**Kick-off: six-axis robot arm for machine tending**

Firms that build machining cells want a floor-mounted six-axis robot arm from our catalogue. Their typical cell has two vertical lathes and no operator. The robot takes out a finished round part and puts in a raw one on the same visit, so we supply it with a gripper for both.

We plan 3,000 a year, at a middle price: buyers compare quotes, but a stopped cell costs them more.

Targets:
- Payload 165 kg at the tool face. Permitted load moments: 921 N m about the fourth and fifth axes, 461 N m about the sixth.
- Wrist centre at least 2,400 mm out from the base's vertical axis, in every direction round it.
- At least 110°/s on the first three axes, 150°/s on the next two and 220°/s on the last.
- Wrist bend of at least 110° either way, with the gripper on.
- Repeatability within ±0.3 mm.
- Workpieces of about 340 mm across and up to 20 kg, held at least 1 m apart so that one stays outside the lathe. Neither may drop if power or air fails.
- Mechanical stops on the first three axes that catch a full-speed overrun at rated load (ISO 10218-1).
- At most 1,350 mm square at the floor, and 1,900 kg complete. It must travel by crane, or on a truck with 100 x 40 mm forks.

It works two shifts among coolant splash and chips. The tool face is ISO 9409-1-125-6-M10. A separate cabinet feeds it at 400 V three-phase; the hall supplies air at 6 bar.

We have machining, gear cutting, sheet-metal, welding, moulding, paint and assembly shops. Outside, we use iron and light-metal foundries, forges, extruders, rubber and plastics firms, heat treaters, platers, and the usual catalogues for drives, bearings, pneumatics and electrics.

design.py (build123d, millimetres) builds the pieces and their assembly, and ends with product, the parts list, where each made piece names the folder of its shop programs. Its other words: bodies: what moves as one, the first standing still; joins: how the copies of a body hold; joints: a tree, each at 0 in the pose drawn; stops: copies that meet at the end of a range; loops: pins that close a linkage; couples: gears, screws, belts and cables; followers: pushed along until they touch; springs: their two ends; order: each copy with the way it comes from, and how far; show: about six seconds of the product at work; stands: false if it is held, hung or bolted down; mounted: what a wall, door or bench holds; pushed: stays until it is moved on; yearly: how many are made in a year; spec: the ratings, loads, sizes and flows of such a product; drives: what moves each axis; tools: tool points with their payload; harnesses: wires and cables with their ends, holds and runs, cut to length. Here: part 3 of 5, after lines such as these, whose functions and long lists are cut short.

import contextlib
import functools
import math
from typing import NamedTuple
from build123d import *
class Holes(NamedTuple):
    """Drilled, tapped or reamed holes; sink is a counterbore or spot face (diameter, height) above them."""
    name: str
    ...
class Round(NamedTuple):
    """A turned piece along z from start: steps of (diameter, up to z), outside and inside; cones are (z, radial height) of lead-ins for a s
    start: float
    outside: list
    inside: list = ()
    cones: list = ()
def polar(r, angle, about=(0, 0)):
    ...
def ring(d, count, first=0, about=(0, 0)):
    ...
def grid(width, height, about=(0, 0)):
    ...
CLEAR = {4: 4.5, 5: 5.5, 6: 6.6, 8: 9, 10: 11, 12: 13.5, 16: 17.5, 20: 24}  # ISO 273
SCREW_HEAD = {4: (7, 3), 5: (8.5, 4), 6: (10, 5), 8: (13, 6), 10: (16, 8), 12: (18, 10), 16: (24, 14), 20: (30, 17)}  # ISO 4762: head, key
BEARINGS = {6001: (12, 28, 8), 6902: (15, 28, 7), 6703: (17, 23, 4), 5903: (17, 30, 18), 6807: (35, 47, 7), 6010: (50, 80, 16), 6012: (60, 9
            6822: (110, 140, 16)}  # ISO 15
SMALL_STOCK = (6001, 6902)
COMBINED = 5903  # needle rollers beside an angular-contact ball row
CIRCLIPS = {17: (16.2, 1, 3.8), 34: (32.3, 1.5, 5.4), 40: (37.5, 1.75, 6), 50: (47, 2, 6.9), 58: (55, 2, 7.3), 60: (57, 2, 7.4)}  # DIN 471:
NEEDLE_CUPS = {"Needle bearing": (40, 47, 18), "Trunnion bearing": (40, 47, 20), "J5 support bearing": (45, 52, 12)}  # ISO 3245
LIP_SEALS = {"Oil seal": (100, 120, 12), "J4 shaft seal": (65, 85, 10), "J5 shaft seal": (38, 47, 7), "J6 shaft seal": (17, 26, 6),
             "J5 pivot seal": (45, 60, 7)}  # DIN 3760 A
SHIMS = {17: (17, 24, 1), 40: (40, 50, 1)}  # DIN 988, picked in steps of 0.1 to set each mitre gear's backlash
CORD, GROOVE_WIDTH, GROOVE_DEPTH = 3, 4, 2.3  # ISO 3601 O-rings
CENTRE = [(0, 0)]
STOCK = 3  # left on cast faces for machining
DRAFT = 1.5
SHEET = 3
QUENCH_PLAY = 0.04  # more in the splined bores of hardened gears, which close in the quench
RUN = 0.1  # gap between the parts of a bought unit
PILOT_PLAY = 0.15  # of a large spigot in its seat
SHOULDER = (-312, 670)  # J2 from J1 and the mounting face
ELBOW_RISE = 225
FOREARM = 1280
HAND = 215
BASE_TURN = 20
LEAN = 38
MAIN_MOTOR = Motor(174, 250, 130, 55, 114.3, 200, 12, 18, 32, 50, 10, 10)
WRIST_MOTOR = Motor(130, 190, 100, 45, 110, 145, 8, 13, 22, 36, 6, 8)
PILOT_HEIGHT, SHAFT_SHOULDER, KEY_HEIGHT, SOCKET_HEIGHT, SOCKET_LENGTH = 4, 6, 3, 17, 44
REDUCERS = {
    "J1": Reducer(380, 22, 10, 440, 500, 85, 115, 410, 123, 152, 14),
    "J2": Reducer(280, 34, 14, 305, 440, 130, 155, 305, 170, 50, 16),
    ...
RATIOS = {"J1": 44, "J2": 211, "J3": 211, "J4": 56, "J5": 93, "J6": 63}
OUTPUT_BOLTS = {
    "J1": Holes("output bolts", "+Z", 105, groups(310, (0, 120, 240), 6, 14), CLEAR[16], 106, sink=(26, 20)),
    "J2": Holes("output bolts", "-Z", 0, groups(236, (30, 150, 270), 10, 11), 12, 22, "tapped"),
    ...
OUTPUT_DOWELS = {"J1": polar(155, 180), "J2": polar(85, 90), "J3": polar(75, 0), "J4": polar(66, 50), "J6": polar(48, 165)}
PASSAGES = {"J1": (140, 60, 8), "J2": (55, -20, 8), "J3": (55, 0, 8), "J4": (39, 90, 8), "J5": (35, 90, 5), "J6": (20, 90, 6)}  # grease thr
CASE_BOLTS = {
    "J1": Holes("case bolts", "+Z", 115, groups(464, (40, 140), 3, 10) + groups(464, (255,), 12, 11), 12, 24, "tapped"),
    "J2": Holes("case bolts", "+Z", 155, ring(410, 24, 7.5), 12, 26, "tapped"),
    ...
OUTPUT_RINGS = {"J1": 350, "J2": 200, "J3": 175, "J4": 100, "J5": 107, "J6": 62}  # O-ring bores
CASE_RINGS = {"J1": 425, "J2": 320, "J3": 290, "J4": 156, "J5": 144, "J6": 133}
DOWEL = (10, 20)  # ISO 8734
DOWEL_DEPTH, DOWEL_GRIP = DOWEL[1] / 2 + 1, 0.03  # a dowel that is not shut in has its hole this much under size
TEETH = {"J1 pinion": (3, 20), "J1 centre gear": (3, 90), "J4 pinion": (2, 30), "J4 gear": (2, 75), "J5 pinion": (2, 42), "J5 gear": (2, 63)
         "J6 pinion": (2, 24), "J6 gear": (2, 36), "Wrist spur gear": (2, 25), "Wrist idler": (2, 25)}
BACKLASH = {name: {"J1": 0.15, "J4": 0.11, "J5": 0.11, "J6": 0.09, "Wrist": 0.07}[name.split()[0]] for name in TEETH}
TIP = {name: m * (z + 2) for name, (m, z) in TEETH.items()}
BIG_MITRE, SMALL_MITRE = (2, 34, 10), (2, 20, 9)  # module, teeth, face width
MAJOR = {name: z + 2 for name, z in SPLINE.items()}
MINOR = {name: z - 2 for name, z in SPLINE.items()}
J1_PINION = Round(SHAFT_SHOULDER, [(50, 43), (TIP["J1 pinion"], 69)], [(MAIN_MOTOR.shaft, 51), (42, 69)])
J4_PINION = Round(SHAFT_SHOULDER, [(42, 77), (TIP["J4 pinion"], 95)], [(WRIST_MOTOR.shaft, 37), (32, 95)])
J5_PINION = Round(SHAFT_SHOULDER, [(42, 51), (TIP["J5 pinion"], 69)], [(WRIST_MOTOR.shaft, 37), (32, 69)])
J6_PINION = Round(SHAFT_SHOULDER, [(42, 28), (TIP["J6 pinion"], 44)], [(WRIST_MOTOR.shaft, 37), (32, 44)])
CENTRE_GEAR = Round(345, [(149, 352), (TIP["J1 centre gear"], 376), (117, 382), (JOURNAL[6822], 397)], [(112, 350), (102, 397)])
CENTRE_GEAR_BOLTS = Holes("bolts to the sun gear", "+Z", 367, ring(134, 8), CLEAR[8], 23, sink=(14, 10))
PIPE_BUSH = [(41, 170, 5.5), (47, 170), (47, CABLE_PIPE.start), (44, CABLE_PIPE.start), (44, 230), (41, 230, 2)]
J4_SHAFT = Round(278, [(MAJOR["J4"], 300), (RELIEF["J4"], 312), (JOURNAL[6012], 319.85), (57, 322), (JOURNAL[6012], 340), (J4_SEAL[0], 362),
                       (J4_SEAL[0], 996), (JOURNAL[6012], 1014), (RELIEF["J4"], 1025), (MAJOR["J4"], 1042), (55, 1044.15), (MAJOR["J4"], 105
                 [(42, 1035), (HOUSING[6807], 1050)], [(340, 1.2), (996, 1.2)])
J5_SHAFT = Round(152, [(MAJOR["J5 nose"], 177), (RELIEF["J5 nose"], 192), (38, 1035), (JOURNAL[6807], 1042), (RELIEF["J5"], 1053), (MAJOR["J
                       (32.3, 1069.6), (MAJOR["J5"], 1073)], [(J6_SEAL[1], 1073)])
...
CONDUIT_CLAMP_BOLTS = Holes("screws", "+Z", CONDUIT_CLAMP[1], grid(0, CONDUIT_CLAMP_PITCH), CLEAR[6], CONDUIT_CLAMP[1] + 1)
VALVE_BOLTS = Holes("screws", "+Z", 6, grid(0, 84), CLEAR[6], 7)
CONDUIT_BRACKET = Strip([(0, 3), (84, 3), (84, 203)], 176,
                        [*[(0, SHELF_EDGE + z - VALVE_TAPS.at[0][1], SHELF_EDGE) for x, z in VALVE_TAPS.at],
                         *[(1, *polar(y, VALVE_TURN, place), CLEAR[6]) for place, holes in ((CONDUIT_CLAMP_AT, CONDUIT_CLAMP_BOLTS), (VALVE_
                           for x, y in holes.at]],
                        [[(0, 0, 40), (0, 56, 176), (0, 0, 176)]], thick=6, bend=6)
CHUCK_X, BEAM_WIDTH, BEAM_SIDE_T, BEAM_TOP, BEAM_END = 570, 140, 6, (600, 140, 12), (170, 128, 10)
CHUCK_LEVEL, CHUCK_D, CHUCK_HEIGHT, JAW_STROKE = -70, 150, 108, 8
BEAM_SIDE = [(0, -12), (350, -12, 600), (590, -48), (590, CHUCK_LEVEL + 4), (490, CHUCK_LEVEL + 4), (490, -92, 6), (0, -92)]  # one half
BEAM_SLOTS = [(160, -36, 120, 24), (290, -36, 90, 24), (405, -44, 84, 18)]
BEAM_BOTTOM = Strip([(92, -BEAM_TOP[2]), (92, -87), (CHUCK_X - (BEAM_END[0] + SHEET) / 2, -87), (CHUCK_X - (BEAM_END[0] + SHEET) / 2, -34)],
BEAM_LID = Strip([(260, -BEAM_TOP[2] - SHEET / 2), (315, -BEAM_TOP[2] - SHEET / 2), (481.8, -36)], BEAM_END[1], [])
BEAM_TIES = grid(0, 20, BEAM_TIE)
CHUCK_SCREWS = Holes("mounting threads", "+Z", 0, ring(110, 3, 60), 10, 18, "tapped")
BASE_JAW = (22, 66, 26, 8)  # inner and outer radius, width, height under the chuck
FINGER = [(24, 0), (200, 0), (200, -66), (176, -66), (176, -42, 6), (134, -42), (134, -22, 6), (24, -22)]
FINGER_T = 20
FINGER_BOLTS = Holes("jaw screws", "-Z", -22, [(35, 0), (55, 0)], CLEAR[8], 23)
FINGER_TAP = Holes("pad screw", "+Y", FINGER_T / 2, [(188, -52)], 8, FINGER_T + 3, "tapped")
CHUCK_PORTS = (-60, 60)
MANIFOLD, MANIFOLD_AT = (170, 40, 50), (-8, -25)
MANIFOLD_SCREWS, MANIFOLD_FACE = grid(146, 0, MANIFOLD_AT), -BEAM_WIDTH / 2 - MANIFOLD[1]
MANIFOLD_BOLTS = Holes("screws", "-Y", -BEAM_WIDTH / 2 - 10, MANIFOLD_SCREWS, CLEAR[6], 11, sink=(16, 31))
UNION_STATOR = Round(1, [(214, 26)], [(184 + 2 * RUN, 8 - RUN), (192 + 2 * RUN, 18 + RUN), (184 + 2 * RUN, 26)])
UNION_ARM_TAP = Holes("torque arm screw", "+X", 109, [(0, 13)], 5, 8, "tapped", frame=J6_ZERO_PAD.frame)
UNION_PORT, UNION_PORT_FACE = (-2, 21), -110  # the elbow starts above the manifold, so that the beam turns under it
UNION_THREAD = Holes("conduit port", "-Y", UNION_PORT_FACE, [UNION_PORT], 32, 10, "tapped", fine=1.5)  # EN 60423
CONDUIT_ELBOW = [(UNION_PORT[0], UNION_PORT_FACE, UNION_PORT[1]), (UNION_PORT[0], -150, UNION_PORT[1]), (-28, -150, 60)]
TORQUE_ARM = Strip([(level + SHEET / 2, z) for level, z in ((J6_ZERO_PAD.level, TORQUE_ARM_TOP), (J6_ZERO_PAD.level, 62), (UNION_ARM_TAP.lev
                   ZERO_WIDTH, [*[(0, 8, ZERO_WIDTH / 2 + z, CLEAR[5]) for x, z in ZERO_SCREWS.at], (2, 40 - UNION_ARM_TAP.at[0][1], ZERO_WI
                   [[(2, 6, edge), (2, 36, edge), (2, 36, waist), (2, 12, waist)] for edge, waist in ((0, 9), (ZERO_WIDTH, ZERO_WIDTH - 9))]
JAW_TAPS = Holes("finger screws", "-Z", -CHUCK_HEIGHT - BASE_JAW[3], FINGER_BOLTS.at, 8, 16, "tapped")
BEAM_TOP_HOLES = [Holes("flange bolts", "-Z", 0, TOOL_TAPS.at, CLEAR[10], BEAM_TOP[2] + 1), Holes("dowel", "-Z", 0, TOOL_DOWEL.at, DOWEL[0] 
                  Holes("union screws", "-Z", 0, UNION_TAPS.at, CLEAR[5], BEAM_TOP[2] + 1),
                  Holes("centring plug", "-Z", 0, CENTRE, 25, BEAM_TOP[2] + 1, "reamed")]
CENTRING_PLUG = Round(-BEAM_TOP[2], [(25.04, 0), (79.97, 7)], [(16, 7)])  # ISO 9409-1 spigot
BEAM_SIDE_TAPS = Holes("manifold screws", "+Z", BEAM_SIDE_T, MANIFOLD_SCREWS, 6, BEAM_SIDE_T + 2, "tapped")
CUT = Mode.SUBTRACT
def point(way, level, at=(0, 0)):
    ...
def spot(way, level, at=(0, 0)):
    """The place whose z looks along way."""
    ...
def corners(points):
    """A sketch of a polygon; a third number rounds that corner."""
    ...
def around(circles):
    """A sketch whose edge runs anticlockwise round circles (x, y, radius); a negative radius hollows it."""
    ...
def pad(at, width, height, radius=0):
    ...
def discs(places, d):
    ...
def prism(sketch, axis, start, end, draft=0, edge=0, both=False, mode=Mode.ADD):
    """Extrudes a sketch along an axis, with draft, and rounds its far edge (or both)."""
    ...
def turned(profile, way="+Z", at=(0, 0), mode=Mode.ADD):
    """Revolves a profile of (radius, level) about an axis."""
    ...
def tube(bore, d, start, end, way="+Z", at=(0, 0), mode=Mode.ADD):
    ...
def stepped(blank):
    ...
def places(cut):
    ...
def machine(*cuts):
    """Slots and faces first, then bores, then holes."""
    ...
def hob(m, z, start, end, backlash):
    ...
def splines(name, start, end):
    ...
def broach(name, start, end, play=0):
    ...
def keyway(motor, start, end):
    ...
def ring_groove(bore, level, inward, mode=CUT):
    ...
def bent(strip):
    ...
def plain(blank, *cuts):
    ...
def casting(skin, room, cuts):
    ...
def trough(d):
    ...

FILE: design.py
def arm_skin():
    with BuildPart() as part:
        prism(around(ARM_OUTLINE), "Z", ARM_PARTING, ARM_BACK - 10, DRAFT)
        prism(corners(ARM_SLOPE), "Y", -400, 400, mode=CUT)
        fillet([edge for edge in part.edges() if edge.bounding_box().max.Z < ARM_PARTING - 1], 10)
        prism(around(ARM_OUTLINE), "Z", ARM_PARTING, ARM_FACE, DRAFT, ARM_EDGE)
        for at, floor, r in (((0, 0), J2_BOLT_FACE + 2 * STOCK, 136), (ELBOW_AT, J3_BOLT_FACE + STOCK, 122)):
            turned([(0, floor), (r, floor, 5), (r + 16, ARM_FACE + 1), (0, ARM_FACE + 1)], at=at, mode=CUT)
        fillet([edge for wire in part.faces().sort_by(Axis.Z)[-1].inner_wires() for edge in wire.edges()], 8)
        prism(pad(*CLAMP_LAND), "Z", ARM_FACE - 8, ARM_PAD, 5)
        prism(Pos(*CLAMPS[1][0]) * Rot(0, 0, CLAMPS[1][1]) * pad((0, 0), 56, 122, 4), "Z", ARM_FACE - 5, ARM_PAD, 5)
        for at, turn in SPARE_PADS[2:]:
            prism(Pos(*at) * Rot(0, 0, turn) * pad((0, 0), 52, 24, 11), "Z", ARM_FACE - 5, ARM_PAD, 5)
        turned([(0, 30), (164, 30), (160, J2_OUTPUT - 8, 8), (137, J2_OUTPUT - 8), (136, J2_OUTPUT - STOCK), (0, J2_OUTPUT - STOCK)], mode=CUT)
        turned([(0, 120), (136, 120), (132, J3_OUTPUT - 8, 3), (122, J3_OUTPUT - 8), (121, J3_OUTPUT - STOCK), (0, J3_OUTPUT - STOCK)], at=ELBOW_AT, mode=CUT)
        prism(pad(COVER_AT, *COVER, 12), "Z", ARM_FACE - 5, COVER_LEVEL + STOCK, DRAFT)
        prism(discs([CRANK_AT], 106), "Z", ARM_FACE - ARM_EDGE, ARM_PAD + STOCK, DRAFT)
        prism(discs(ARM_BOSSES[:6], 32) + discs(ARM_BOSSES[6:], 22), "Z", ARM_FACE - 16, ARM_PAD, 5)
        turned([(r, x, *blend) for x, r, *blend in CHANNEL], "+X", (CHANNEL_Y, ARM_FACE + 3), CUT)
        prism(corners([(CHANNEL_Y - 35, 198), (CHANNEL_Y + 35, 198), (CHANNEL_Y + 40, 240), (CHANNEL_Y - 40, 240)]), "X", 335, 680, mode=CUT)
        trough(TROUGH_D)
        with Locations(Rot(0, 0, J2_DOG[0])):
            prism(corners(J2_DOG_SIDE), "Y", -J2_DOG[1] / 2, J2_DOG[1] / 2, edge=4, both=True)
            prism(corners(DOG_GUSSET), "Z", ARM_BACK - 6, 78)
        for angle, width, reach, low in J3_DOGS:
            with Locations(Pos(*ELBOW_AT) * Rot(0, 0, angle)):
                prism(pad(((150 + reach) / 2, 0), reach - 150, width, 7), "Z", low, ARM_PARTING - 3, edge=5, both=True)
    return part.part


def arm_back(x):
    (x0, z0, _), (x1, z1, _) = ARM_SLOPE[2:4]
    return z0 + (z1 - z0) * (x - x0) / (x1 - x0)


def arm_room():
    with BuildPart() as part:
        prism(around(ARM_ROOM) - discs(CENTRE, 360) - discs([ELBOW_AT], 310), "Z", ARM_BACK, ARM_FACE - ARM_WALL)
        prism(Pos(0, ARM_WALL) * corners(ARM_SLOPE), "Y", -400, 400, mode=CUT)
        with Locations(Rot(0, 0, J2_DOG[0])):
            prism(corners(DOG_BACKING), "Y", *DOG_RIB_Y, mode=CUT)
            prism(pad((220, 30), 160, 120), "Z", 0, DOG_FLOOR, mode=CUT)
            prism(pad((220, 85), 160, 120), "Z", 0, ARM_FACE, mode=CUT)
            prism(discs(DOG_CORE[:1], DOG_CORE[1]), "Z", J2_DOG[3] - 10, DOG_FLOOR + 25, edge=2)
            prism(discs([(DOG_CORE[0][1], DOG_FLOOR + 11)], 20), "X", 205, DOG_CORE[0][0])
        turned(CHANNEL_WALL, "+X", (CHANNEL_Y, ARM_FACE + 3), CUT)
        trough(TROUGH_D + 2 * ARM_WALL)
        prism(pad(COVER_AT, *WINDOW, 20), "Z", 150, 270)
        prism(pad((0, -CRANK), 400, 2 * (CRANK - 181)) + pad((0, -CRANK - 50), 400, 60), "Z", -BALANCER_Y - 32, -BALANCER_Y + 32)
        prism(discs([CRANK_AT], 32), "Z", 30, 230)
    return part.part


def make_lower_arm():
    return casting(arm_skin(), arm_room(), ARM_CUTS)


def make_cable_plate():
    with BuildPart() as part:
        with BuildSketch():
            with Locations(COVER_AT):
                RectangleRounded(*COVER, 10)
            with Locations(*COVER_TAPS.at):
                Circle(CLEAR[8] / 2, mode=CUT)
        extrude(amount=SHEET)
    return part.part


def make_cable_clamp():
    return bent(CABLE_CLAMP)


def clamp_liner(bore):
    with BuildPart() as part:
        with BuildSketch():
            RectangleRounded(*CLAMP_INSIDE, CABLE_CLAMP.bend)
            Circle(bore / 2, mode=CUT)
        extrude(amount=CABLE_CLAMP.width / 2 - 2, both=True)
    return part.part


# ================================================================ balancer
def shell_skin():
    with BuildPart() as part:
        turned([(0, -300), (SHELL_R, -300), (SHELL_R, 140, 60), (118, SHELL_REAR - 3, 24), (82, SHELL_REAR - 3), (80, SHELL_REAR + STOCK), (0, SHELL_REAR + STOCK)])
        flange = pad((0, 0), SHELL_FLANGE, SHELL_FLANGE, SHELL_CORNER)
        loft([Plane.XY.offset(SHELL_FRONT - STOCK) * flange, Plane.XY.offset(-280) * flange, Plane.XY.offset(-235) * pad((0, 0), 272, 272, 134)], ruled=True)
        prism(discs(CENTRE, 84), "Y", -TRUNNION_Y - STOCK, TRUNNION_Y + STOCK)
        prism(pad(*SHELL_LUG), "X", 106, SHELL_LUG_TOP, 6, 4)
    return part.part


def shell_room():
    with BuildPart() as part:
        turned([(0, -360), (SHELL_BORE / 2, -360), (SHELL_BORE / 2, 138, 40), (114, 164, 10), (50, 164), (50, 220), (0, 220)])
        prism(discs(CENTRE, 38), "Y", -170, 170)
    return part.part


def make_balancer_shell():
    return casting(shell_skin(), shell_room(), SHELL_CUTS)


def front_plate_skin():
    with BuildPart() as part:
        for face in (PLATE_FACE, SHELL_FRONT + STOCK):
            prism(pad((0, 0), SHELL_FLANGE, SHELL_FLANGE, SHELL_CORNER), "Z", PLATE_PARTING, face, DRAFT)
        prism(discs(CENTRE, 268), "Z", SHELL_FRONT, PLATE_PILOT, 5)
        prism(discs(CENTRE, PLATE_SEATS[0].size - 4), "Z", PLATE_PILOT, PLATE_SEATS[0].level + STOCK, 5, mode=CUT)
        for seat, height in zip(PLATE_SEATS, (SEAT_STEP + STOCK, SEAT_STEP + STOCK, SEAT_STEP + 1)):
            prism(discs(CENTRE, seat.spigot + 2 * STOCK), "Z", seat.level, seat.level + height, 5)
    return part.part


def front_plate_room():
    with BuildPart() as part:
        tube(0, 54, -370, -280)
    return part.part


def make_balancer_front_plate():
    return casting(front_plate_skin(), front_plate_room(), FRONT_PLATE_CUTS)


def make_balancer_cap():
    with BuildPart() as part:
        with BuildSketch():
            Circle(REAR_CAP[0] / 2)
            with Locations(*CAP_TAPS.at):
                Circle(CLEAR[CAP_TAPS.d] / 2, mode=CUT)
        extrude(amount=REAR_CAP[1])
    return part.part


def eye_skin():
    with BuildPart() as part:
        for side in (-1, 1):
            prism(around(EYE_OUTLINE), "Y", 0, side * (EYE_WIDTH / 2 + STOCK), DRAFT)
    return part.part


def eye_room():
    with BuildPart() as part:
        tube(0, EYE_BORE.cored, -EYE_WIDTH, EYE_WIDTH, "+Y")
    return part.part


def make_rod_eye():
    return casting(eye_skin(), eye_room(), EYE_CUTS)


def make_balancer_rod():
    with BuildPart() as part:
        stepped(ROD)
        prism(hexagon(ROD_SOCKET[0]), "Z", ROD_TIP, ROD_TIP - ROD_SOCKET[1], mode=CUT)
    return part.part


def make_rod_guide():
    return plain(GUIDE, GUIDE_BOLTS)


def make_spring_disc():
    return plain(SPRING_DISC)


def make_spring_guide():
    r = STEPS[2] / 2
    outside = [(r, SLEEVE_WALL, 1), (r - 3.5, SLEEVE_LENGTH - 12, 10), (r - 7, SLEEVE_LENGTH, 1)]
    inside = [(radius - SLEEVE_WALL, *rest) for radius, *rest in outside[:0:-1]] + [(r - SLEEVE_WALL, 0)]
    with BuildPart() as part:
        turned([(STEPS[1] / 2 - 2.1, 0), (STEPS[1] / 2 - 2, SLEEVE_WALL), *outside, *inside])
    return part.part


def make_trunnion_pin():
    return plain(TRUNNION_PIN, PIN_BOLTS, *PIN_GREASE)


def make_crank_pin():
    return plain(CRANK_PIN, PIN_BOLTS, *CRANK_GREASE, CRANK_CROSS_HOLE)


def fitted_length(name):
    plate, disc = SPRING_ENDS[name]
    return ROD_LENGTH + disc - ROD_OUT - plate


def spring(name):
    # coils of alternate hand, drawn as the room that they fill
    wire, outside = SPRINGS[name][:2]
    with BuildPart() as part:
        tube(outside - 2 * wire, outside, 0, fitted_length(name))
    return part.part


def make_outer_spring():
    return spring("Outer spring")


def make_middle_spring():
    return spring("Middle spring")


def make_inner_spring():
    return spring("Inner spring")


# ================================================================ elbow and forearm
def casing_skin():
    with BuildPart() as part:
        turned(J3_DISC, "+Y")
        prism(pad((0, 0), 178, 164, 10), "Y", 0, J3_MOTOR_FACE + STOCK, DRAFT)
        prism(corners(CASING_WEB), "Y", J3_FACE + 2, -14, edge=4, both=True)
        prism(corners(CASING_BACK), "Y", -20, 8, edge=4)
        for z, front, height in CASING_RIBS:
            prism(corners([(front, -20), (-80, -20), (-80, 21), (-94, 21), (-192, height), (front, height)]), "Z", z - 9, z + 9, edge=3, both=True)
        for holes, d, top in ((LIFTING_TAP, 38, LIFTING_TAP.level + 2), (GEARBOX_OUTLET, 28, GEARBOX_OUTLET.level + 2)):
            prism(discs(holes.at, d), "Z", 300, top, edge=2)
        for start, end in CASING_WALLS:
            prism(corners(CASING_WALL), "X", start, end, edge=3, both=True)
        prism(around([(*AXIS_4, GEARBOX_R), (*MOTORS_AT["J5"], GEARBOX_LOBE_R), (*MOTORS_AT["J4"], GEARBOX_LOBE_R)]), "X", -175, -282, edge=12)
        turned([(0, CASING_FRONT - STOCK), (CASING_FLANGE_R, CASING_FRONT - STOCK), (CASING_FLANGE_R, -268, 6), (96, -250), (0, -250)], "+X", AXIS_4)
        for at in MOTORS_AT.values():
            prism(pad(at, 133, 126, 26), "X", -187, MOTOR_PLATE + STOCK)
        prism(corners(CASING_CHEEK) - discs(CENTRE, 2 * CHEEK_CLEAR_R), "Y", -30, CHEEK_FACE, edge=3)
        prism(pad((COIL_TIE[0] - 25, COIL_TIE[1] + 24), 94, 68, 10), "X", *CASING_WALLS[0])
        prism(pad(ELBOW_BRACKET_AT, 36, 54, 6), "Y", -66, ELBOW_BRACKET_TAPS.level, edge=2)
        prism(pad((REAR_POST_X, 0), 48, 68, 6), "Z", 315, POST_PAD, edge=2)
        with Locations(J3_STOP_FRAME):
            prism(pad((J3_STOP[1], -J3_STOP_T / 2), BUFFER[0] + 2, J3_STOP_T), "Y", -30, J3_STOP[2] - 28, edge=3)
    return part.part


def casing_room():
    with BuildPart() as part:
        tube(0, 2 * GEARBOX_ROOM_R, -320, -185, "+X", AXIS_4)
        for j, front, d in (("J4", -268, 100), ("J5", -245, 100), ("J6", -215, 58)):
            tube(0, d, front, -185, "+X", MOTORS_AT[j])
            tube(0, TIP[f"{j} pinion"] + 6, -190, -140, "+X", MOTORS_AT[j])
        turned([(0, -60), (133, -60), (133, -30), (50, -30), (50, 40), (0, 40)], "+Y")
        prism(corners(CABLE_DUCT) - discs([AXIS_4], 2 * GEARBOX_WAIST_R), "X", *CABLE_WINDOW)
    return part.part


def make_elbow_casing():
    return casting(casing_skin(), casing_room(), CASING_CUTS)


def make_elbow_cable_bracket():
    return bent(ELBOW_BRACKET)

def forearm_skin():
    with BuildPart() as part:
        turned(FOREARM_SKIN, "+X")
        prism(pad(J4_ZERO_PAD.at[0], 16, ZERO_WIDTH, 3), "Y", 90, J4_ZERO_PAD.level + STOCK)
        prism(discs(J4_GREASE.at, 22), "Y", 75, J4_GREASE.level, edge=2)
        for x, height, length in FOREARM_PADS:
            prism(pad((x, 0), length + 4, 72, 8), "Z", 52, height, 4, 2)
    return part.part


def forearm_room():
    with BuildPart() as part:
        turned(FOREARM_ROOM, "+X")
    return part.part


def make_forearm():
    return casting(forearm_skin(), forearm_room(), FOREARM_CUTS)


def make_hose_post():
    with BuildPart() as part:
        prism(corners(POST_SECTION), "Y", -POST[1] / 2, POST[1] / 2)
        machine(*POST_CUTS)
    return part.part


def make_conduit_bracket():
    return bent(CONDUIT_BRACKET)


def make_hose_arm():
    return bent(HOSE_ARM)


# ================================================================ gears and shafts
def tooth_span(blank, d):
    """Where the blank has that diameter: one (start, end) for each toothed length, circlip grooves included."""
    spans = []
    for start, (size, end) in zip([blank.start] + [z for _, z in blank.outside], blank.outside):
        if size == d and spans and start - spans[-1][1] < GROOVE_WIDTH:
            spans[-1] = (spans[-1][0], end)
        elif size == d:
            spans.append((start, end))
    return spans


def gear(name, blank, motor=None, spline=None, cuts=()):
    m, z = TEETH[name]
    with BuildPart() as part:
        stepped(blank)
        machine(*cuts)
        hob(m, z, *tooth_span(blank, TIP[name])[0], BACKLASH[name])
        if motor:
            keyway(motor, blank.start, blank.inside[0][1])
        if spline:
            broach(spline, blank.start, blank.inside[0][1], QUENCH_PLAY)
    return part.part


def make_j1_pinion():
    return gear("J1 pinion", J1_PINION, MAIN_MOTOR)


def make_j1_centre_gear():
    return gear("J1 centre gear", CENTRE_GEAR, cuts=[CENTRE_GEAR_BOLTS])


def make_j4_pinion():
    return gear("J4 pinion", J4_PINION, WRIST_MOTOR)


def make_j5_pinion():
    return gear("J5 pinion", J5_PINION, WRIST_MOTOR)


def make_j6_pinion():
    return gear("J6 pinion", J6_PINION, WRIST_MOTOR)


def make_j4_gear():
    return gear("J4 gear", J4_GEAR, spline="J4")


def make_j5_gear():
    return gear("J5 gear", J5_GEAR, spline="J5")


def make_j6_gear():
    return gear("J6 gear", J6_GEAR, spline="J6")


def make_wrist_spur_gear():
    return gear("Wrist spur gear", WRIST_SPUR, spline="small mitre")


def make_wrist_idler():
    return gear("Wrist idler", IDLER)


def shaft(blank, front, rear, *cuts):
    """A shaft with a spline at each end."""
    with BuildPart() as part:
        stepped(blank)
        machine(*cuts)
        splines(front, *tooth_span(blank, MAJOR[front])[0])
        splines(rear, *tooth_span(blank, MAJOR[rear])[-1])
    return part.part


def make_j4_drive_shaft():
    return shaft(J4_SHAFT, "J4", "J4")


def make_j5_drive_shaft():
    return shaft(J5_SHAFT, "J5 nose", "J5")


def make_j6_drive_shaft():
    return shaft(J6_SHAFT, "J6", "J6")


def make_cross_shaft():
    return shaft(CROSS_SHAFT, "small mitre", "small mitre", *SHAFT_END_TAPS)


def undercut(blank, socket):
    """Diameter, start and end of the groove behind a splined socket."""
    end = blank.outside[-1][1] - SOCKET_DEPTH
    return MAJOR[socket] + 1, end - UNDERCUT, end


def wrist_input(blank, nose, socket, *cuts):
    """A shaft with a spline for its mitre gear in front and a splined socket behind."""
    end = blank.outside[-1][1]
    with BuildPart() as part:
        stepped(blank)
        machine(*cuts)
        splines(nose, *tooth_span(blank, MAJOR[nose])[0])
        tube(0, *undercut(blank, socket), mode=CUT)
        broach(socket, end - SOCKET_DEPTH, end)
    return part.part


def make_j5_wrist_shaft():
    return wrist_input(J5_SLEEVE, "big mitre", "J5 nose")


def make_j6_wrist_shaft():
    return wrist_input(J6_WRIST_SHAFT, "small mitre", "J6", SHAFT_END_TAPS[0])


# ================================================================ wrist
def wrist_skin():
    with BuildPart() as part:
        for side in (HEAD_Y[0] - STOCK, HEAD_Y[1] + STOCK):
            prism(around(HEAD_OUTLINE), "Y", 0, side, DRAFT, 4)
        prism(corners([(36, HEAD_Y[0] - STOCK - 1), (90, 4 - NECK_R), (90, -70), (36, -70)]), "Z", -70, 70, mode=CUT)
        turned([(0, 10), (54, 10), (54, 26), (NECK_R, 48, 40), (NECK_R, 170, 10), (WRIST_FLANGE_R, 170, 4), (WRIST_FLANGE_R, J4_OUTPUT + STOCK),
                (0, J4_OUTPUT + STOCK)], "+X")
        prism(pad((30, 0), 100, 140), "Y", HEAD_Y[1] + STOCK, 70, mode=CUT)
        prism(pad((190, 0), 60, 80), "Y", WRIST_TAPS.level, -90, mode=CUT)
    return part.part


def wrist_room():
    with BuildPart() as part:
        turned([(0, -70), (22, -70), (22, -34), (38.8, -34, 6), (38.8, 38), (37.5, 41), (37.5, 70), (0, 70)], "+Y")
        turned([(0, 20), (39, 20), (39, 88), (33.5, 94), (33.5, 104), (36, 108), (36, 230), (0, 230)], "+X")
    return part.part


def make_wrist_housing():
    return casting(wrist_skin(), wrist_room(), WRIST_CUTS)


def side_outline(bottom, corner=8):
    return around([(0, 0, SIDE_ARM_R), (corner - SIDE_ARM_R, bottom + corner, corner), (SIDE_ARM_R - corner, bottom + corner, corner)])


def tilt_skin():
    with BuildPart() as part:
        turned(TILT_FLANGE)
        prism(side_outline(J6_FACE - STOCK), "Y", SIDE_ARM_Y[0] - STOCK, SIDE_ARM_Y[1], edge=6)
        prism(around([(0, 0, SIDE_RING_R), (-40, -122, 14), (40, -122, 14)]), "Y", SIDE_RING_Y[1] + STOCK, SIDE_RING_Y[0], edge=6)
        tube(0, 62, -70, 60, "+Y", (0, CROSS_Z))
        with Locations(J6_ZERO_PAD.frame):
            prism(pad((0, -132), ZERO_WIDTH, 18), "X", 76, J6_ZERO_PAD.level + STOCK)
    return part.part


def tilt_room():
    with BuildPart() as part:
        prism(around([(0, 0, 18), (0, CROSS_Z, 18)]) + discs([(0, -k * GEAR_STEP) for k in range(3)], 58), "Y", -135, POCKET_FLOOR - STOCK)
        tube(0, 38, -100, -45, "+Y")
        turned([(0, -100), (19, -100), (19, 26, 4), (0, 26)], "+Y", (0, CROSS_Z))
        tube(0, 40, -160, CROSS_Z)
        tube(0, 142, 48, 100, "+Y")
    return part.part


def make_tilting_housing():
    return casting(tilt_skin(), tilt_room(), TILT_CUTS)


def round_cover_skin():
    with BuildPart() as part:
        turned(ROUND_COVER)
    return part.part


def round_cover_room():
    with BuildPart() as part:
        turned(ROUND_COVER_ROOM)
    return part.part


def make_round_cover():
    return casting(round_cover_skin(), round_cover_room(), ROUND_COVER_CUTS)


def make_side_cover():
    with BuildPart() as part:
        prism(side_outline(J6_FACE) - discs(SIDE_COVER_TAPS.at, CLEAR[6]), "Z", 0, SIDE_COVER_T)
        machine(SIDE_COVER_PLUG)
    return part.part


def make_side_gasket():
    with BuildPart() as part:
        prism(corners(GASKET_OUTLINE) - corners(GASKET_WINDOW) - discs(SIDE_COVER_TAPS.at, CLEAR[6]), "Z", 0, GASKET_T)
    return part.part


def make_bearing_cartridge():
    return plain(CARTRIDGE, CARTRIDGE_BOLTS)


def make_idler_pin():
    return plain(IDLER_PIN, IDLER_PIN_TAP)


def make_neck_spacer():
    return plain(NECK_SPACER)


def make_neck_retainer():
    return plain(NECK_RETAINER)


def make_shaft_spacer():
    return plain(SMALL_SPACER)


def make_tool_flange():
    return plain(TOOL_FLANGE, *FLANGE_CUTS, FLANGE_ZERO)


def make_zero_plate():
    with BuildPart() as part:
        prism(corners([(x, -y, r) for x, y, r in ZERO_PLATE] + ZERO_PLATE[::-1]), "Z", 0, ZERO_PLATE_T)
        machine(*ZERO_CUTS)
    return part.part


# ================================================================ gripper
def make_torque_arm():
    return bent(TORQUE_ARM)


def make_beam_top():
    length, width, thick = BEAM_TOP
    with BuildPart() as part:
        prism(pad((0, 0), length, width, 6), "Z", 0, thick)
        machine(*BEAM_TOP_HOLES)
    return part.part


def make_centring_plug():
    return plain(CENTRING_PLUG)


def make_beam_side():
    half = BEAM_SIDE[1:-1]
    with BuildPart() as part:
        with BuildSketch():
            add(corners(half + [(-x, *rest) for x, *rest in half[::-1]]))
            for x, z, length, height in BEAM_SLOTS:
                with Locations((x, z), (-x, z)):
                    SlotOverall(length, height, mode=CUT)
            with Locations(*[(side * x, z) for x, z in BEAM_TIES for side in (-1, 1)]):
                Circle(BEAM_SIDE_T / 2, mode=CUT)
        extrude(amount=BEAM_SIDE_T, dir=(0, 0, 1))
        machine(BEAM_SIDE_TAPS)
    return part.part


def make_beam_bottom():
    return bent(BEAM_BOTTOM)


def make_beam_lid():
    return bent(BEAM_LID)


def make_chuck_plate():
    length, width, thick = BEAM_END
    with BuildPart() as part:
        prism(pad((0, 0), length, width, 6) - discs(CHUCK_SCREWS.at, CLEAR[10]), "Z", 0, thick)
    return part.part


def make_finger():
    with BuildPart() as part:
        prism(corners(FINGER), "Y", -FINGER_T / 2, FINGER_T / 2)
        machine(FINGER_BOLTS, FINGER_TAP)
    return part.part


# ================================================================ bought motors and reducers
def motor_case(m):
    with BuildPart() as part:
        prism(pad((0, 0), m.square, m.square, 12) - discs(ring(m.bolt_circle, 4, 45), CLEAR[m.bolt]), "Z", 0, -m.flange)
        prism(corners([(*p, 5) for p in ring((m.square - 2) / math.cos(math.pi / 8), 8, 22.5)]), "Z", -m.flange, -m.length, edge=2)
        tube(0, m.pilot - 0.04, 0, PILOT_HEIGHT)
        prism(pad((m.square / 2 + 8, 0), 2 * SOCKET_HEIGHT + 16, 66, 4), "Z", 3 - m.length, SOCKET_LENGTH - 10 - m.length)
        prism(discs(grid(0, 34, (m.square / 2 + SOCKET_HEIGHT, 0)), 22), "Z", 10 - m.length, SOCKET_LENGTH - m.length)
        tube(0, m.shaft + 10 + RUN, -30, PILOT_HEIGHT, mode=CUT)
        tube(0, 0.8 * m.square, 12 - m.length, -30, mode=CUT)
        tube(0, m.shaft + RUN, -m.length, -30, mode=CUT)
        ring_groove(round(m.pilot) + 5, 0, -1)
    return part.part


def motor_stator(m):
    with BuildPart() as part:
        tube(m.square / 2 + 1.5, 0.8 * m.square, 68 - m.length, -30)
        prism(discs(ring(0.64 * m.square, 12), 0.1 * m.square), "Z", 68 - m.length, -30, mode=CUT)
    return part.part


def rotor_tap(m):
    return Holes("draw bolt", "+Z", m.shaft_length, CENTRE, m.draw_bolt, 24, "tapped")


def motor_rotor(m):
    with BuildPart() as part:
        stepped(Round(-m.length - 14, [(m.shaft, 60 + RUN - m.length), (m.square / 2, -30 - RUN), (m.shaft + 10, SHAFT_SHOULDER), (m.shaft, m.shaft_length)]))
        prism(pad((m.shaft / 2, 0), 2 * KEY_HEIGHT, m.key - 0.04), "Z", SHAFT_SHOULDER + 4, m.shaft_length - 3)
        machine(rotor_tap(m))
    return part.part


def motor_brake(m):
    with BuildPart() as part:
        stepped(Round(12 - m.length, [(0.8 * m.square, 42 - m.length), (0.6 * m.square, 52 - m.length), (0.74 * m.square, 60 - m.length)],
                      [(m.shaft + 2 * RUN, 60 - m.length)]))
    return part.part


def motor_encoder(m):
    with BuildPart() as part:
        stepped(Round(-m.length - 20, [(0.8 * m.cap_d, -m.length - 18.4), (0.55 * m.cap_d, -m.length)], [(0, -m.length - 15), (m.shaft + 1, -m.length)]))
    return part.part


def motor_cap(m):
    with BuildPart() as part:
        prism(corners([(*p, 8) for p in ring(m.cap_d * 1.16, 8, 22.5)]), "Z", -m.length, -m.length - 28, 3, 5)
        prism(discs(CENTRE, 0.72 * m.cap_d), "Z", -m.length - 26, -m.length - m.cap, 3, 8)
        tube(0, 0.9 * m.cap_d, -m.length - 24, -m.length, mode=CUT)
        tube(0, 0.6 * m.cap_d, 5 - m.length - m.cap, -m.length, mode=CUT)
    return part.part


def races(r):
    """The carrier's waist, the main bearings' outside, and where the two stand."""
    return r.output - 2 * r.race, min(r.output, r.spigot - 10), (r.cheek, r.length - 9 - r.race)


def reducer_carrier(joint):
    r = REDUCERS[joint]
    waist, rear, _ = races(r)
    with BuildPart() as part:
        stepped(Round(0, [(r.output - PILOT_PLAY, r.cheek), (waist, r.length - 9), (rear, r.length - 1)], [(r.bore, r.length - 1)]))
        tube(0, r.bore + 6 + RUN, INPUT_COLLAR[0] - RUN, INPUT_COLLAR[1] + RUN, mode=CUT)
        if joint in CARRIER_PILOTS:
            stepped(Round(-CARRIER_PILOTS[joint], [(79.96, 1)], [(r.bore, 1)]))
        if joint == "J6":
            tube(0, 50, 0, 5, mode=CUT)
        radius, angle, passage = PASSAGES[joint]
        tube(0, passage, 2 if joint == "J4" else -6, r.length, at=polar(radius, angle), mode=CUT)
        machine(OUTPUT_BOLTS[joint])
        if joint in OUTPUT_DOWELS:
            machine(Holes("dowel", "-Z", 0, [OUTPUT_DOWELS[joint]], DOWEL[0], DOWEL_DEPTH, "reamed"))
        ring_groove(OUTPUT_RINGS[joint], 0, 1)
    return part.part


def case_holes(joint):
    return [CASE_BOLTS[joint]] + [ROUND_COVER_TAPS] * (joint == "J5")


def reducer_case(joint):
    r = REDUCERS[joint]
    waist, rear, (first, second) = races(r)
    body = [(r.body - PILOT_PLAY, r.flange_from)] if r.flange > r.body else []
    with BuildPart() as part:
        stepped(Round(r.nose, [*body, (r.flange, r.flange_to), (r.spigot - PILOT_PLAY, r.length)], [(waist + 2 * RUN, r.length)]))
        tube(0, r.output + RUN, 0, r.cheek + RUN, mode=CUT)
        tube(0, rear + RUN, 0, first + r.race, mode=CUT)
        tube(0, rear + RUN, second, r.length, mode=CUT)
        machine(*case_holes(joint))
        ring_groove(CASE_RINGS[joint], r.flange_to, -1)
    return part.part


def reducer_bearing(joint):
    r = REDUCERS[joint]
    waist, rear, _ = races(r)
    return plain(Round(RUN / 2, [(rear + RUN, r.race - RUN / 2)], [(waist + RUN, r.race - RUN / 2)]))


def reducer_input(joint):
    r = REDUCERS[joint]
    with BuildPart() as part:
        stepped(INPUTS[joint])
        machine(*INPUT_TAPS.get(joint, []))
        if joint in ("J2", "J3"):
            keyway(MAIN_MOTOR, SHAFT_SHOULDER, INPUTS[joint].inside[0][1])
        else:
            tube(r.bore - 2, r.bore + 6, *INPUT_COLLAR)
        if joint == "J4":
            broach("J4", INPUTS[joint].inside[0][1], INPUTS[joint].inside[1][1])
        for name in {"J5": ["big mitre"], "J6": ["small mitre"]}.get(joint, []):
            splines(name, *tooth_span(INPUTS[joint], MAJOR[name])[0])
    return part.part


def mitre_gear(size, spline, recess, floor, hub, end):
    """A straight mitre gear with its cone's apex at the origin."""
    m, z, width = size
    r, slant = m * z / 2, math.sqrt(0.5)
    toe, root = 1 - width * slant / r, (r - 1.25 * m * slant, r + 1.25 * m * slant)
    section = MITRE_TOOTH + [(-a, h) for a, h in MITRE_TOOTH[::-1]]
    with BuildPart(mode=Mode.PRIVATE) as tooth:
        loft([Plane((k * r, 0, k * r), x_dir=(0, -1, 0), z_dir=(1, 0, 1)) * corners([(k * m * a, k * m * h) for a, h in section]) for k in (toe + 0.005, 0.995)])
    with BuildPart() as part:
        turned([(MINOR[spline] / 2, floor), (recess / 2, floor), (recess / 2, toe * root[1]), (toe * root[0], toe * root[1]), root,
                (root[0] - 2, root[1] + 2), (hub / 2, root[1] + 2), (hub / 2, end), (MINOR[spline] / 2, end)])
        with PolarLocations(0, z, 180 / z):
            add(tooth.part)
        broach(spline, floor, end)
    return part.part


# ================================================================ other bought parts
def hexagon_corners(across):
    return ring(across / math.cos(math.pi / 6), 6)


def hexagon(across):
    return corners(hexagon_corners(across))


def cap_screw(d, length):
    head, key = SCREW_HEAD[d]
    with BuildPart() as part:
        turned([(0, -length), (0.45 * d, -length), (d / 2, 0.05 * d - length), (d / 2, 0), (head / 2, 0), (head / 2, 0.9 * d), (head / 2 - 0.1 * d, d), (0, d)])
        prism(hexagon(key), "Z", d, 0.45 * d, mode=CUT)
    return part.part


def sleeve(bore, outside, length):
    with BuildPart() as part:
        tube(bore, outside, 0, length)
    return part.part


def nut(d, across, height):
    with BuildPart() as part:
        prism(hexagon(across) - discs(CENTRE, d), "Z", 0, height)
    return part.part


def dowel_pin(d, length):
    return plain(Round(0, [(d, length)]))


def bearing_ring(code, inner):
    bore, outside, width = BEARINGS[code]
    split = bore + 0.32 * (outside - bore)
    if code == COMBINED:
        return plain(Round(0, [(22, width)], [(bore, width)]) if inner else Round(0, [(outside, width)], [(25, 1), (22 + RUN, width - 1), (25, width)]))
    # The balls of the other sizes are drawn as a ridge on the inner ring, in the outer ring's raceway.
    race = [(split, width)] if code in SMALL_STOCK else [(split, 0.3 * width), (bore + outside - split, 0.7 * width), (split, width)]
    groove = [(d + RUN, z + play) for (d, z), play in zip(race, (-RUN, RUN, 0)[-len(race):])]
    return plain(Round(0, race, [(bore, width)]) if inner else Round(0, [(outside, width)], groove))

def circlip(d):
    groove, thick, lug = CIRCLIPS[d]
    with BuildPart() as part:
        with BuildSketch():
            with Locations((0, 0.15 * lug)):
                Circle(groove / 2 + 0.55 * lug)
            Rectangle(2.4 * lug, groove, align=(Align.CENTER, Align.MAX))
            Circle(groove / 2 + lug, mode=Mode.INTERSECT)
            Circle(groove / 2, mode=CUT)
            Rectangle(0.8 * lug, groove, align=(Align.CENTER, Align.MAX), mode=CUT)
        extrude(amount=thick)
    return part.part


def o_ring(bore):
    with BuildPart() as part:
        Torus((bore + CORD) / 2, CORD / 2)
    return part.part


def needle_cup(bore, outside, width, floor=0):
    with BuildPart() as part:
        tube(0, outside, 0, width)
        tube(0, bore + 0.03, floor, width, mode=CUT)
    return part.part


def lip_seal(bore, outside, width):
    # drawn as fitted, without the oversize of its rim and lip
    lip, rim, wall = bore / 2, outside / 2, (outside - bore) / 10
    with BuildPart() as part:
        turned([(rim, 0), (rim, width), (rim - wall, width), (rim - wall, width / 4), (lip + 2 * wall, width / 4), (lip + 1.5 * wall, width - 1.5),
                (lip, width - 1.5), (lip, width - 3), (lip + wall, 0)])
    return part.part


def make_grease_nipple():
    with BuildPart() as part:
        turned([(0, -5.5), (5, -5.5), (5, 1), (3.2, 5), (2.4, 7.5), (3.25, 9.5), (2, 12), (0, 12)])
        prism(hexagon(11), "Z", 0, 4)
    return part.part


def make_grease_plug():
    with BuildPart() as part:
        stepped(Round(-8, [(10, 0), (14, 3)]))
        prism(hexagon(5), "Z", 3, -2, mode=CUT)
    return part.part


def grub_screw(d, length, key):
    with BuildPart() as part:
        stepped(Round(-length, [(d, 0)]))
        prism(hexagon(key), "Z", 0, -key, mode=CUT)
    return part.part


def make_set_screw_brass_screw():
    up = (Align.CENTER, Align.CENTER, Align.MIN)
    with BuildPart() as screw:
        with Locations((0, 0, SET_SCREW_BRASS_OUT)):
            Cylinder(SET_SCREW_BRASS_D / 2, SET_SCREW_BRASS_L - SET_SCREW_BRASS_OUT, align=up)
        chamfer(screw.edges().filter_by(GeomType.CIRCLE), 0.6 * SET_SCREW_BRASS_PITCH)
        with Locations((0, 0, SET_SCREW_BRASS_OUT)):
            Cylinder(SET_SCREW_BRASS_TIP / 2, SET_SCREW_BRASS_IN, align=up, mode=Mode.SUBTRACT)
        with BuildSketch(Plane.XY.offset(SET_SCREW_BRASS_L)):
            RegularPolygon(SET_SCREW_BRASS_KEY / 2, 6, major_radius=False)
        extrude(amount=-SET_SCREW_BRASS_SOCKET, mode=Mode.SUBTRACT)
    return screw.part


def make_set_screw_brass_tip():
    with BuildPart() as tip:
        Cylinder(SET_SCREW_BRASS_TIP / 2, SET_SCREW_BRASS_OUT + SET_SCREW_BRASS_IN, align=(Align.CENTER, Align.CENTER, Align.MIN))
        chamfer(tip.edges().sort_by(Axis.Z)[0], 0.08 * SET_SCREW_BRASS_TIP)
    return tip.part


def make_pipe_bush():
    with BuildPart() as part:
        turned(PIPE_BUSH)
    return part.part


def make_earth_bar():
    width, length, height = EARTH_BAR
    with BuildPart() as part:
        prism(pad((EARTH_BAR_TAPS.at[0][0], PANEL_Z), width, length) - discs(EARTH_BAR_TAPS.at, CLEAR[6]), "Z", 0, height)
    return part.part


def band_clamp(d, tongue=0):
    """A worm-drive clamp as it is drawn tight round a hose, and round a sheet tongue of that width beside it."""
    width, thick = BAND
    length, across = WORM_HOUSING
    worm = ((d + across) / 2 + thick / 4, 0)
    with BuildPart() as part:
        prism(discs([worm], across), "X", -length / 2, length / 2)
        prism(Pos(*worm) * hexagon(7), "X", length / 2, length / 2 + 5)
        for grown, mode in ((thick, Mode.ADD), (0, CUT)):
            edges = [(d / 2 + SHEET, side * tongue / 2, grown + 0.02) for side in (-1, 1)]
            prism(around([(0, 0, d / 2 + grown), *edges]) if tongue else discs(CENTRE, d + 2 * grown), "Z", -width / 2, width / 2, mode=mode)
    return part.part


def glide_bush(barb):
    bore, hole, flange, thick = GLIDE_BUSH
    r, length = hole / 2, POST[0]
    with BuildPart() as part:
        turned([(r - 1.5, -thick), (r - 0.4, -thick), *[(r + barb, 0)] * bool(barb), (r, 0), (r, length), (flange / 2, length), (flange / 2, length + thick),
                (r - 1, length + thick, 1), (bore / 2, length / 2, 30)])
        prism(pad((0, 0), flange, 2) + pad((0, 0), 2, flange), "Z", -thick, 14, mode=CUT)
    return part.part


def make_conduit_clamp():
    width, height, length = CONDUIT_CLAMP
    with BuildPart() as part:
        prism(Pos(0, height / 2) * (pad((0, 0), width, height, 3) - discs(CENTRE, CONDUIT)), "X", -length / 2, length / 2)
        machine(CONDUIT_CLAMP_BOLTS)
    return part.part


def make_stop_buffer():
    d, height, stud, length = BUFFER
    return plain(Round(-length, [(stud, 0), (d, height)]))


def make_stop_block():
    with BuildPart() as part:
        prism(pad((0, 0), *STOP_BLOCK[:2], 5), "Z", 0, STOP_BLOCK[2], edge=4)
        machine(STOP_BLOCK_BOLTS)
    return part.part


def make_button_screw():
    head, height, key = BUTTON_HEAD
    with BuildPart() as part:
        turned([(0, -12), (2.7, -12), (3, -11.7), (3, 0), (head / 2, 0), (head / 2, height, 2.7), (0, height)])
        prism(hexagon(key), "Z", height, height - 2.1, mode=CUT)
    return part.part


def make_stop_pivot():
    with BuildPart() as part:
        stepped(PIVOT_SCREW)
        prism(hexagon(12), "Z", PIVOT_SCREW.outside[-1][1], PIVOT_SCREW.outside[-1][1] - 10, mode=CUT)
    return part.part


def make_anchor():
    # the length in the concrete is left off
    with BuildPart() as part:
        stepped(Round(-PLATE_T, [(20, 0), (44, 4), (20, 32)]))
        prism(hexagon(30), "Z", 4, 22)
    return part.part


def panel_socket(length, pitch):
    with BuildPart() as part:
        prism(pad((0, 0), 44, pitch + 10, 4) - discs(grid(SOCKET_SCREWS, pitch), CLEAR[4]), "Z", 0, 5)
        prism(pad((0, 0), 43, pitch - 10, 5) - pad((0, 0), 35, length - 2, 3), "Z", 5, 28)
        prism(pad((0, 0), 34, length - 4, 2), "Z", 0, -12)
    return part.part


def make_battery_case():
    with BuildPart() as part:
        prism(pad((0, 0), 100, 100, 6) - discs(grid(*BATTERY_SCREWS), CLEAR[4]), "Z", 0, 5)
        prism(pad((0, 0), 77, 77, 8), "Z", 0, -D_CELL[1])
        prism(discs(CELLS_AT, D_CELL[0] + 0.6), "Z", 5, 5 - D_CELL[1], mode=CUT)
        prism(discs(CELLS_AT, CELL_CONTACT[0]), "Z", 5, 5 - D_CELL[1] - CELL_CONTACT[1], mode=CUT)
        machine(BATTERY_CAP_TAPS)
    return part.part


def make_battery_cap():
    with BuildPart() as part:
        prism(pad((0, 0), 78, 78, 10) - discs(BATTERY_CAP_TAPS.at, CLEAR[4]), "Z", 0, 5)
        prism(discs(CELLS_AT, CELL_CONTACT[0]), "Z", 0, CELL_CONTACT[1], mode=CUT)
    return part.part


def make_d_cell():
    return plain(Round(-D_CELL[1] / 2, [(D_CELL[0], D_CELL[1] / 2 - CELL_PIP[1]), (CELL_PIP[0], D_CELL[1] / 2)]))


def make_air_inlet():
    with BuildPart() as part:
        stepped(Round(-16, [(INLET_NUT[0], 24)], [(7, 24)]))
        prism(hexagon(INLET_NUT[1]) - discs(CENTRE, 12), "Z", 0, 7)
    return part.part


def make_regulator():
    with BuildPart() as part:
        prism(pad((0, 0), 62, 64, 4) - discs(REGULATOR_SCREWS, CLEAR[6]), "Z", 0, 4)
        prism(pad((0, 8), 44, 36, 4), "Z", 4, 52, edge=3)
        turned([(0, -50), (15, -50, 6), (15, 56, 3), (0, 56)], "+Y", (0, 32))
        tube(0, 32, -38, -18, "+X", (8, 30))
    return part.part


def make_valve_block():
    with BuildPart() as part:
        prism(pad((0, 0), 44, 100, 3) - discs(VALVE_BOLTS.at, VALVE_BOLTS.d), "Z", 0, VALVE_BOLTS.level)
        prism(pad((0, 0), 44, 68, 3), "Z", 6, 60, edge=2)
    return part.part


def jaw_shape(inner, play):
    _, outer, width, under = BASE_JAW
    with BuildPart(mode=Mode.PRIVATE) as part:
        prism(pad(((inner + outer) / 2, 0), outer - inner, width + play), "Z", -CHUCK_HEIGHT - under, 12 - CHUCK_HEIGHT)
        prism(pad(((inner + outer) / 2, 0), outer - inner, width + 10 + play), "Z", 10 - CHUCK_HEIGHT - play / 2, 18 - CHUCK_HEIGHT + play / 2)
    return part.part


def make_chuck_body():
    with BuildPart() as part:
        stepped(Round(-CHUCK_HEIGHT, [(CHUCK_D, 0)]))
        prism(discs(ring(CHUCK_D, 6, 30), 10), "Z", 0, -CHUCK_HEIGHT, mode=CUT)
        tube(0, 90, 30 - CHUCK_HEIGHT, -12, mode=CUT)
        for angle in CHUCK_PORTS:
            with Locations(Rot(0, 0, angle) * Pos(0, 0, -62)):
                prism(discs(CENTRE, 22) - hexagon(8), "X", CHUCK_D / 2 - 2, CHUCK_D / 2 + 5)
        guide = jaw_shape(BASE_JAW[0] - JAW_STROKE, RUN)
        with PolarLocations(0, 3):
            add(guide, mode=CUT)
        machine(CHUCK_SCREWS)
    return part.part


def make_chuck_jaw():
    with BuildPart() as part:
        add(jaw_shape(BASE_JAW[0], 0))
        machine(JAW_TAPS)
    return part.part


def make_manifold():
    with BuildPart() as part:
        prism(pad(MANIFOLD_AT, MANIFOLD[0], MANIFOLD[2], 4), "Y", -BEAM_WIDTH / 2, MANIFOLD_FACE, edge=2)
        machine(MANIFOLD_BOLTS)
    return part.part


def make_union_stator():
    top = UNION_STATOR.outside[0][1]
    with BuildPart() as part:
        stepped(UNION_STATOR)
        prism(pad(UNION_PORT, 48, 38, 4), "Y", -97, UNION_PORT_FACE)
        with Locations(UNION_ARM_TAP.frame):
            prism(pad((UNION_ARM_TAP.level - 4, 0), 8, 24), "Z", UNION_STATOR.start + 1, top - 1)
        machine(UNION_ARM_TAP, UNION_THREAD)
    return part.part


def make_conduit_elbow():
    with BuildPart() as part:
        with BuildLine():
            path = FilletPolyline(*CONDUIT_ELBOW, radius=24)
        sweep(Plane(path @ 0, z_dir=path % 0) * discs(CENTRE, CONDUIT + 6), path)
        extrude(Plane(path @ 1, z_dir=path % 1) * discs(CENTRE, CUFF_D), amount=-14)
        prism(Pos(*UNION_PORT) * hexagon(CONDUIT + 9), "Y", UNION_PORT_FACE, UNION_PORT_FACE - 8)
        prism(discs([UNION_PORT], UNION_THREAD.d), "Y", UNION_PORT_FACE, UNION_PORT_FACE + UNION_THREAD.depth)
    return part.part


# ================================================================ where the links stand
TURRET = Pos(0, 0, MOUNT)
FLOOR = Rot(0, 0, BASE_TURN)
BASE = TURRET * FLOOR
ARM = TURRET * spot("-Y", 0, SHOULDER) * Rot(0, 0, 90 - LEAN)
ELBOW = Pos((ARM * Pos(*ELBOW_AT)).position)
WRIST = ELBOW * Pos(-FOREARM, 0, ELBOW_RISE)
TOOL = WRIST * Pos(0, 0, -HAND)
CRANK_PIN_AT = polar(CRANK, -LEAN, SHOULDER)
ROD_OUT = math.dist(CRANK_PIN_AT, PIVOT)
BALANCER = TURRET * Pos(point("Y", BALANCER_Y, PIVOT)) * Rot(0, 90 - math.degrees(math.asin((PIVOT[1] - CRANK_PIN_AT[1]) / ROD_OUT)), 0)
EYE = BALANCER * Pos(0, 0, -ROD_OUT)


# ================================================================ list of pieces
YELLOW, DARK, BLACK = "#f2c40f paint", "#35373b paint", "#17181a paint"
IRON, STEEL, GEAR_STEEL, SHAFT_STEEL, ALUMINIUM = "ductile iron", "mild steel S235", "case-hardening steel 16MnCr5", "alloy steel 42CrMo4", "aluminium 6061-T6"
MADE = [
    ("cast iron", DARK, ["Base"]),
    (IRON, YELLOW, ["Turret", "Lower arm", "Elbow casing", "Forearm", "Wrist housing", "Tilting housing", "Balancer shell", "Balancer front plate"]),
    (IRON, "blackened steel", ["Rod eye"]),
    ("aluminium A356", YELLOW, ["Round cover"]),
    (STEEL, DARK, ["Floor plate", "Floor pad", "Connector panel"]),
    (STEEL, BLACK, ["Fork pocket", "Fork foot", "Beam top", "Beam side", "Beam bottom", "Beam lid", "Chuck plate"]),
    (STEEL, YELLOW, ["Cable plate", "Cable clamp", "Tie bracket", "Pipe bracket", "Turret cable bracket", "Elbow cable bracket", "Conduit bracket",
                     "Balancer cap", "Side cover"]),
    ("structural steel S355", "#5b4a40 paint", ["Hose arm"]),
    ("structural steel S355", "blackened steel", ["Striker pin"]),
    (STEEL, "zinc steel", ["Zero plate", "Torque arm"]),
    ("galvanised steel DX51D", "zinc steel", ["Bottom cover"]),
    (GEAR_STEEL, "bright steel", [*TEETH, "Bearing cartridge"]),
    (GEAR_STEEL, "blackened steel", ["Trunnion pin", "Crank pin"]),
    (SHAFT_STEEL, "bright steel", ["J4 drive shaft", "J5 drive shaft", "J6 drive shaft", "J5 wrist shaft", "J6 wrist shaft", "Cross shaft", "Idler pin"]),
    (SHAFT_STEEL, "chrome", ["Balancer rod"]),
    ("steel C45", "blackened steel", ["Swing stop", "Stop dog", "Spring disc", "Rod guide", "Tool flange", "Centring plug", "Cable pipe"]),
    ("steel C45", "bright steel", ["Neck spacer", "Neck retainer", "Shaft spacer"]),
    ("spring steel", "blackened steel", list(SPRINGS)),
    ("PA6", "black plastic", ["Spring guide"]),
    (ALUMINIUM, "#e9edf0 paint", ["Hose post"]),
    (ALUMINIUM, "aluminium", ["Finger"]),
    ("rubber", "black rubber", ["Side gasket", "Panel gasket"]),  # nitrile
]
PIECES = {name: {"folder": name.lower().replace(" ", "_"), "material": material, "finish": finish} for material, finish, names in MADE for name in names}
MAKERS = {name: globals()["make_" + entry["folder"]] for name, entry in PIECES.items()}
PLACES, BODIES, JOINS, ORDER, BENCHES = {}, {"base": []}, [], [], []


def buy(name, sold_as, maker, *sizes, **facts):
    PIECES[name], MAKERS[name] = {"bought": sold_as, **facts}, functools.partial(maker, *sizes)
    return name


def female(*cuts):
    return [{"male": False, "d": cut.d, "pitch": cut.pitch, "from": place.position, "to": (place * Pos(0, 0, -cut.depth)).position}
            for cut in cuts if cut.kind == "tapped" for place in places(cut)]


def male(d, pitch, start, end):
    return [{"male": True, "d": d, "pitch": pitch, "from": [0, 0, start], "to": [0, 0, end]}]


PIECES["Balancer rod"]["threads"] = [thread for sizes in ROD_THREADS for thread in male(*sizes)]
PIECES["Rod eye"]["threads"] = female(EYE_TAP)
for size, m, rating, kg in (("Main", MAIN_MOTOR, "5.5 kW 30 N m 18 A", 25), ("Wrist", WRIST_MOTOR, "2.7 kW 12 N m 7 A", 10)):
    unit = f"AC servo motor 400 V {rating} 4000 rpm, {m.square} flange, with brake and absolute encoder"
    buy(f"{size} motor case", unit, motor_case, m, material="aluminium", finish=BLACK, grams=220 * kg)
    buy(f"{size} motor stator", unit, motor_stator, m, material="steel", finish="copper", grams=360 * kg)
    buy(f"{size} motor rotor", unit, motor_rotor, m, material="steel", finish="ground steel", grams=280 * kg, threads=female(rotor_tap(m)))
    buy(f"{size} motor brake", unit, motor_brake, m, material="steel", finish="zinc steel", grams=120 * kg)
    buy(f"{size} motor encoder", unit, motor_encoder, m, material="FR4", finish="green plastic", grams=10 * kg)
    buy(f"{size} motor cap", unit, motor_cap, m, material="PBT-GF30", finish="#c8202c plastic", grams=10 * kg)
for j, (torque, case, carrier, race, sun) in {"J1": (4900, 32000, 48000, 1600, 7800), "J2": (5100, 21000, 31000, 1400, 1200), "J3": (4600, 13500, 20500, 900, 1200),
                                              "J4": (1250, 3700, 6100, 250, 1600), "J5": (1200, 3400, 3500, 280, 1250), "J6": (780, 3400, 4700, 120, 200)}.items():
    unit = f"two-stage cycloidal reducer {RATIOS[j]} to 1, {torque} N m, with main bearings and lip seal"
    buy(f"{j} reducer case", unit, reducer_case, j, material="alloy steel", finish=YELLOW if j in ("J2", "J3") else BLACK, grams=case, threads=female(*case_holes(j)))
    buy(f"{j} reducer carrier", unit, reducer_carrier, j, material="alloy steel", finish="blackened steel", grams=carrier, threads=female(OUTPUT_BOLTS[j]))
    buy(f"{j} reducer main bearing", unit, reducer_bearing, j, material="bearing steel", finish="ground steel", grams=race)
    buy(f"{j} reducer input gear", unit, reducer_input, j, material="alloy steel", finish="ground steel", grams=sun, threads=female(*INPUT_TAPS.get(j, [])))
buy("Big mitre gear", "mitre gear, module 2, 34 teeth, hardened and lapped, splined bore", mitre_gear, BIG_MITRE, "big mitre", 50.5, 34, 52, 56,
    material="case-hardened steel", finish="ground steel", grams=250)
buy("Small mitre gear", "mitre gear, module 2, 20 teeth, hardened and lapped, splined bore", mitre_gear, SMALL_MITRE, "small mitre", 21, 19, 22, 38,
    material="case-hardened steel", finish="ground steel", grams=65)
for name, kind, floor, grams in (("Needle bearing", "drawn cup needle bearing HK4018-RS with lip seal", 0, 42),
                                 ("Trunnion bearing", "closed needle bearing BK4020", 1.2, 62), ("J5 support bearing", "drawn cup needle bearing HK4512", 0, 33)):
    buy(name, "{}, {} x {} x {}".format(kind, *NEEDLE_CUPS[name]), needle_cup, *NEEDLE_CUPS[name], floor, material="bearing steel", finish="bright steel", grams=grams)
for (name, sizes), grams in zip(LIP_SEALS.items(), (91, 48, 9, 4, 18)):
    buy(name, "rotary shaft seal {} x {} x {}, type A, nbr".format(*sizes), lip_seal, *sizes, material="rubber", finish="black rubber", grams=grams)
for d, sizes in SHIMS.items():
    buy(f"Shim {d}", "shim ring {} x {} x {}, steel, DIN 988".format(*sizes), sleeve, d + 0.15, *sizes[1:], material="steel", finish="bright steel")
buy("Steady ring", "rubber bearing damping ring 23 x 26 x 6, nbr", plain, STEADY_RING, material="rubber", finish="black rubber", grams=1)
buy("Thrust washer", "composite thrust washer 42 x 66 x 1.5, PTFE on steel", sleeve, *THRUST_WASHER, material="bronze", finish="bronze", grams=22)
buy("Rod bush", "wrapped composite bush 45 x 50 x 30", sleeve, ROD_BUSH[0] + 0.06, ROD_BUSH[1] + 0.04, ROD_BUSH[2], material="bronze", finish="bronze", grams=85)
buy("Rod wiper", "press-in rod wiper 45 x 55 x 7, nbr", lip_seal, ROD_D, *ROD_WIPER[1:], material="rubber", finish="black rubber", grams=16)
LOCK_SCREW = "set screw with brass tip M8 x 16, socket 4"
buy("Eye lock screw", LOCK_SCREW, make_set_screw_brass_screw, material="steel, 45H", finish="black steel", grams=3.8,
    threads=male(SET_SCREW_BRASS_D, SET_SCREW_BRASS_PITCH, SET_SCREW_BRASS_OUT, SET_SCREW_BRASS_L))
buy("Lock screw tip", LOCK_SCREW, make_set_screw_brass_tip, material="brass", finish="brass", grams=0.347)
buy("Taper plug", "taper screw plug DIN906 M10x1, steel, hexagon socket 5", grub_screw, 10, 8, 5, material="steel", finish="blackened steel", threads=male(10, 1, 0, -8))
buy("Hole plug", "push-in plug for an 8 mm hole, yellow", plain, HOLE_PLUG, material="nylon", finish="yellow plastic", grams=0.4)
buy("Pipe bush", "bell-mouth cable protection bush for an 88 mm bore", make_pipe_bush, material="nylon", finish="black plastic", grams=70)
buy("Striker sleeve", "polyurethane rubber tube {} x {} x {}, 90 Shore A".format(*STRIKER_SLEEVE), sleeve, *STRIKER_SLEEVE, material="rubber", finish="black plastic", grams=52)
buy("Zero bush", "hardened press-fit drill bush DIN 179 A 6 x 10 x 20", plain, Round(0, [(ZERO_BUSH[1] + 0.02, ZERO_BUSH[2])], [(ZERO_PIN + 0.01, ZERO_BUSH[2])]),
    material="hardened steel", finish="ground steel", grams=8)
buy("Earth bar", "brass earth bar, four ways for 6 mm2", make_earth_bar, material="brass", finish="brass", grams=95)
buy("Grease nipple", "conical lubricating nipple, steel, M10x1 thread", make_grease_nipple, material="steel", finish="zinc steel", grams=7, threads=male(10, 1, 0, -5.5))
buy("Grease plug", "screw plug DIN908 M10x1, steel, hexagon socket 5", make_grease_plug, material="steel", finish="blackened steel", grams=7, threads=male(10, 1, 0, -8))
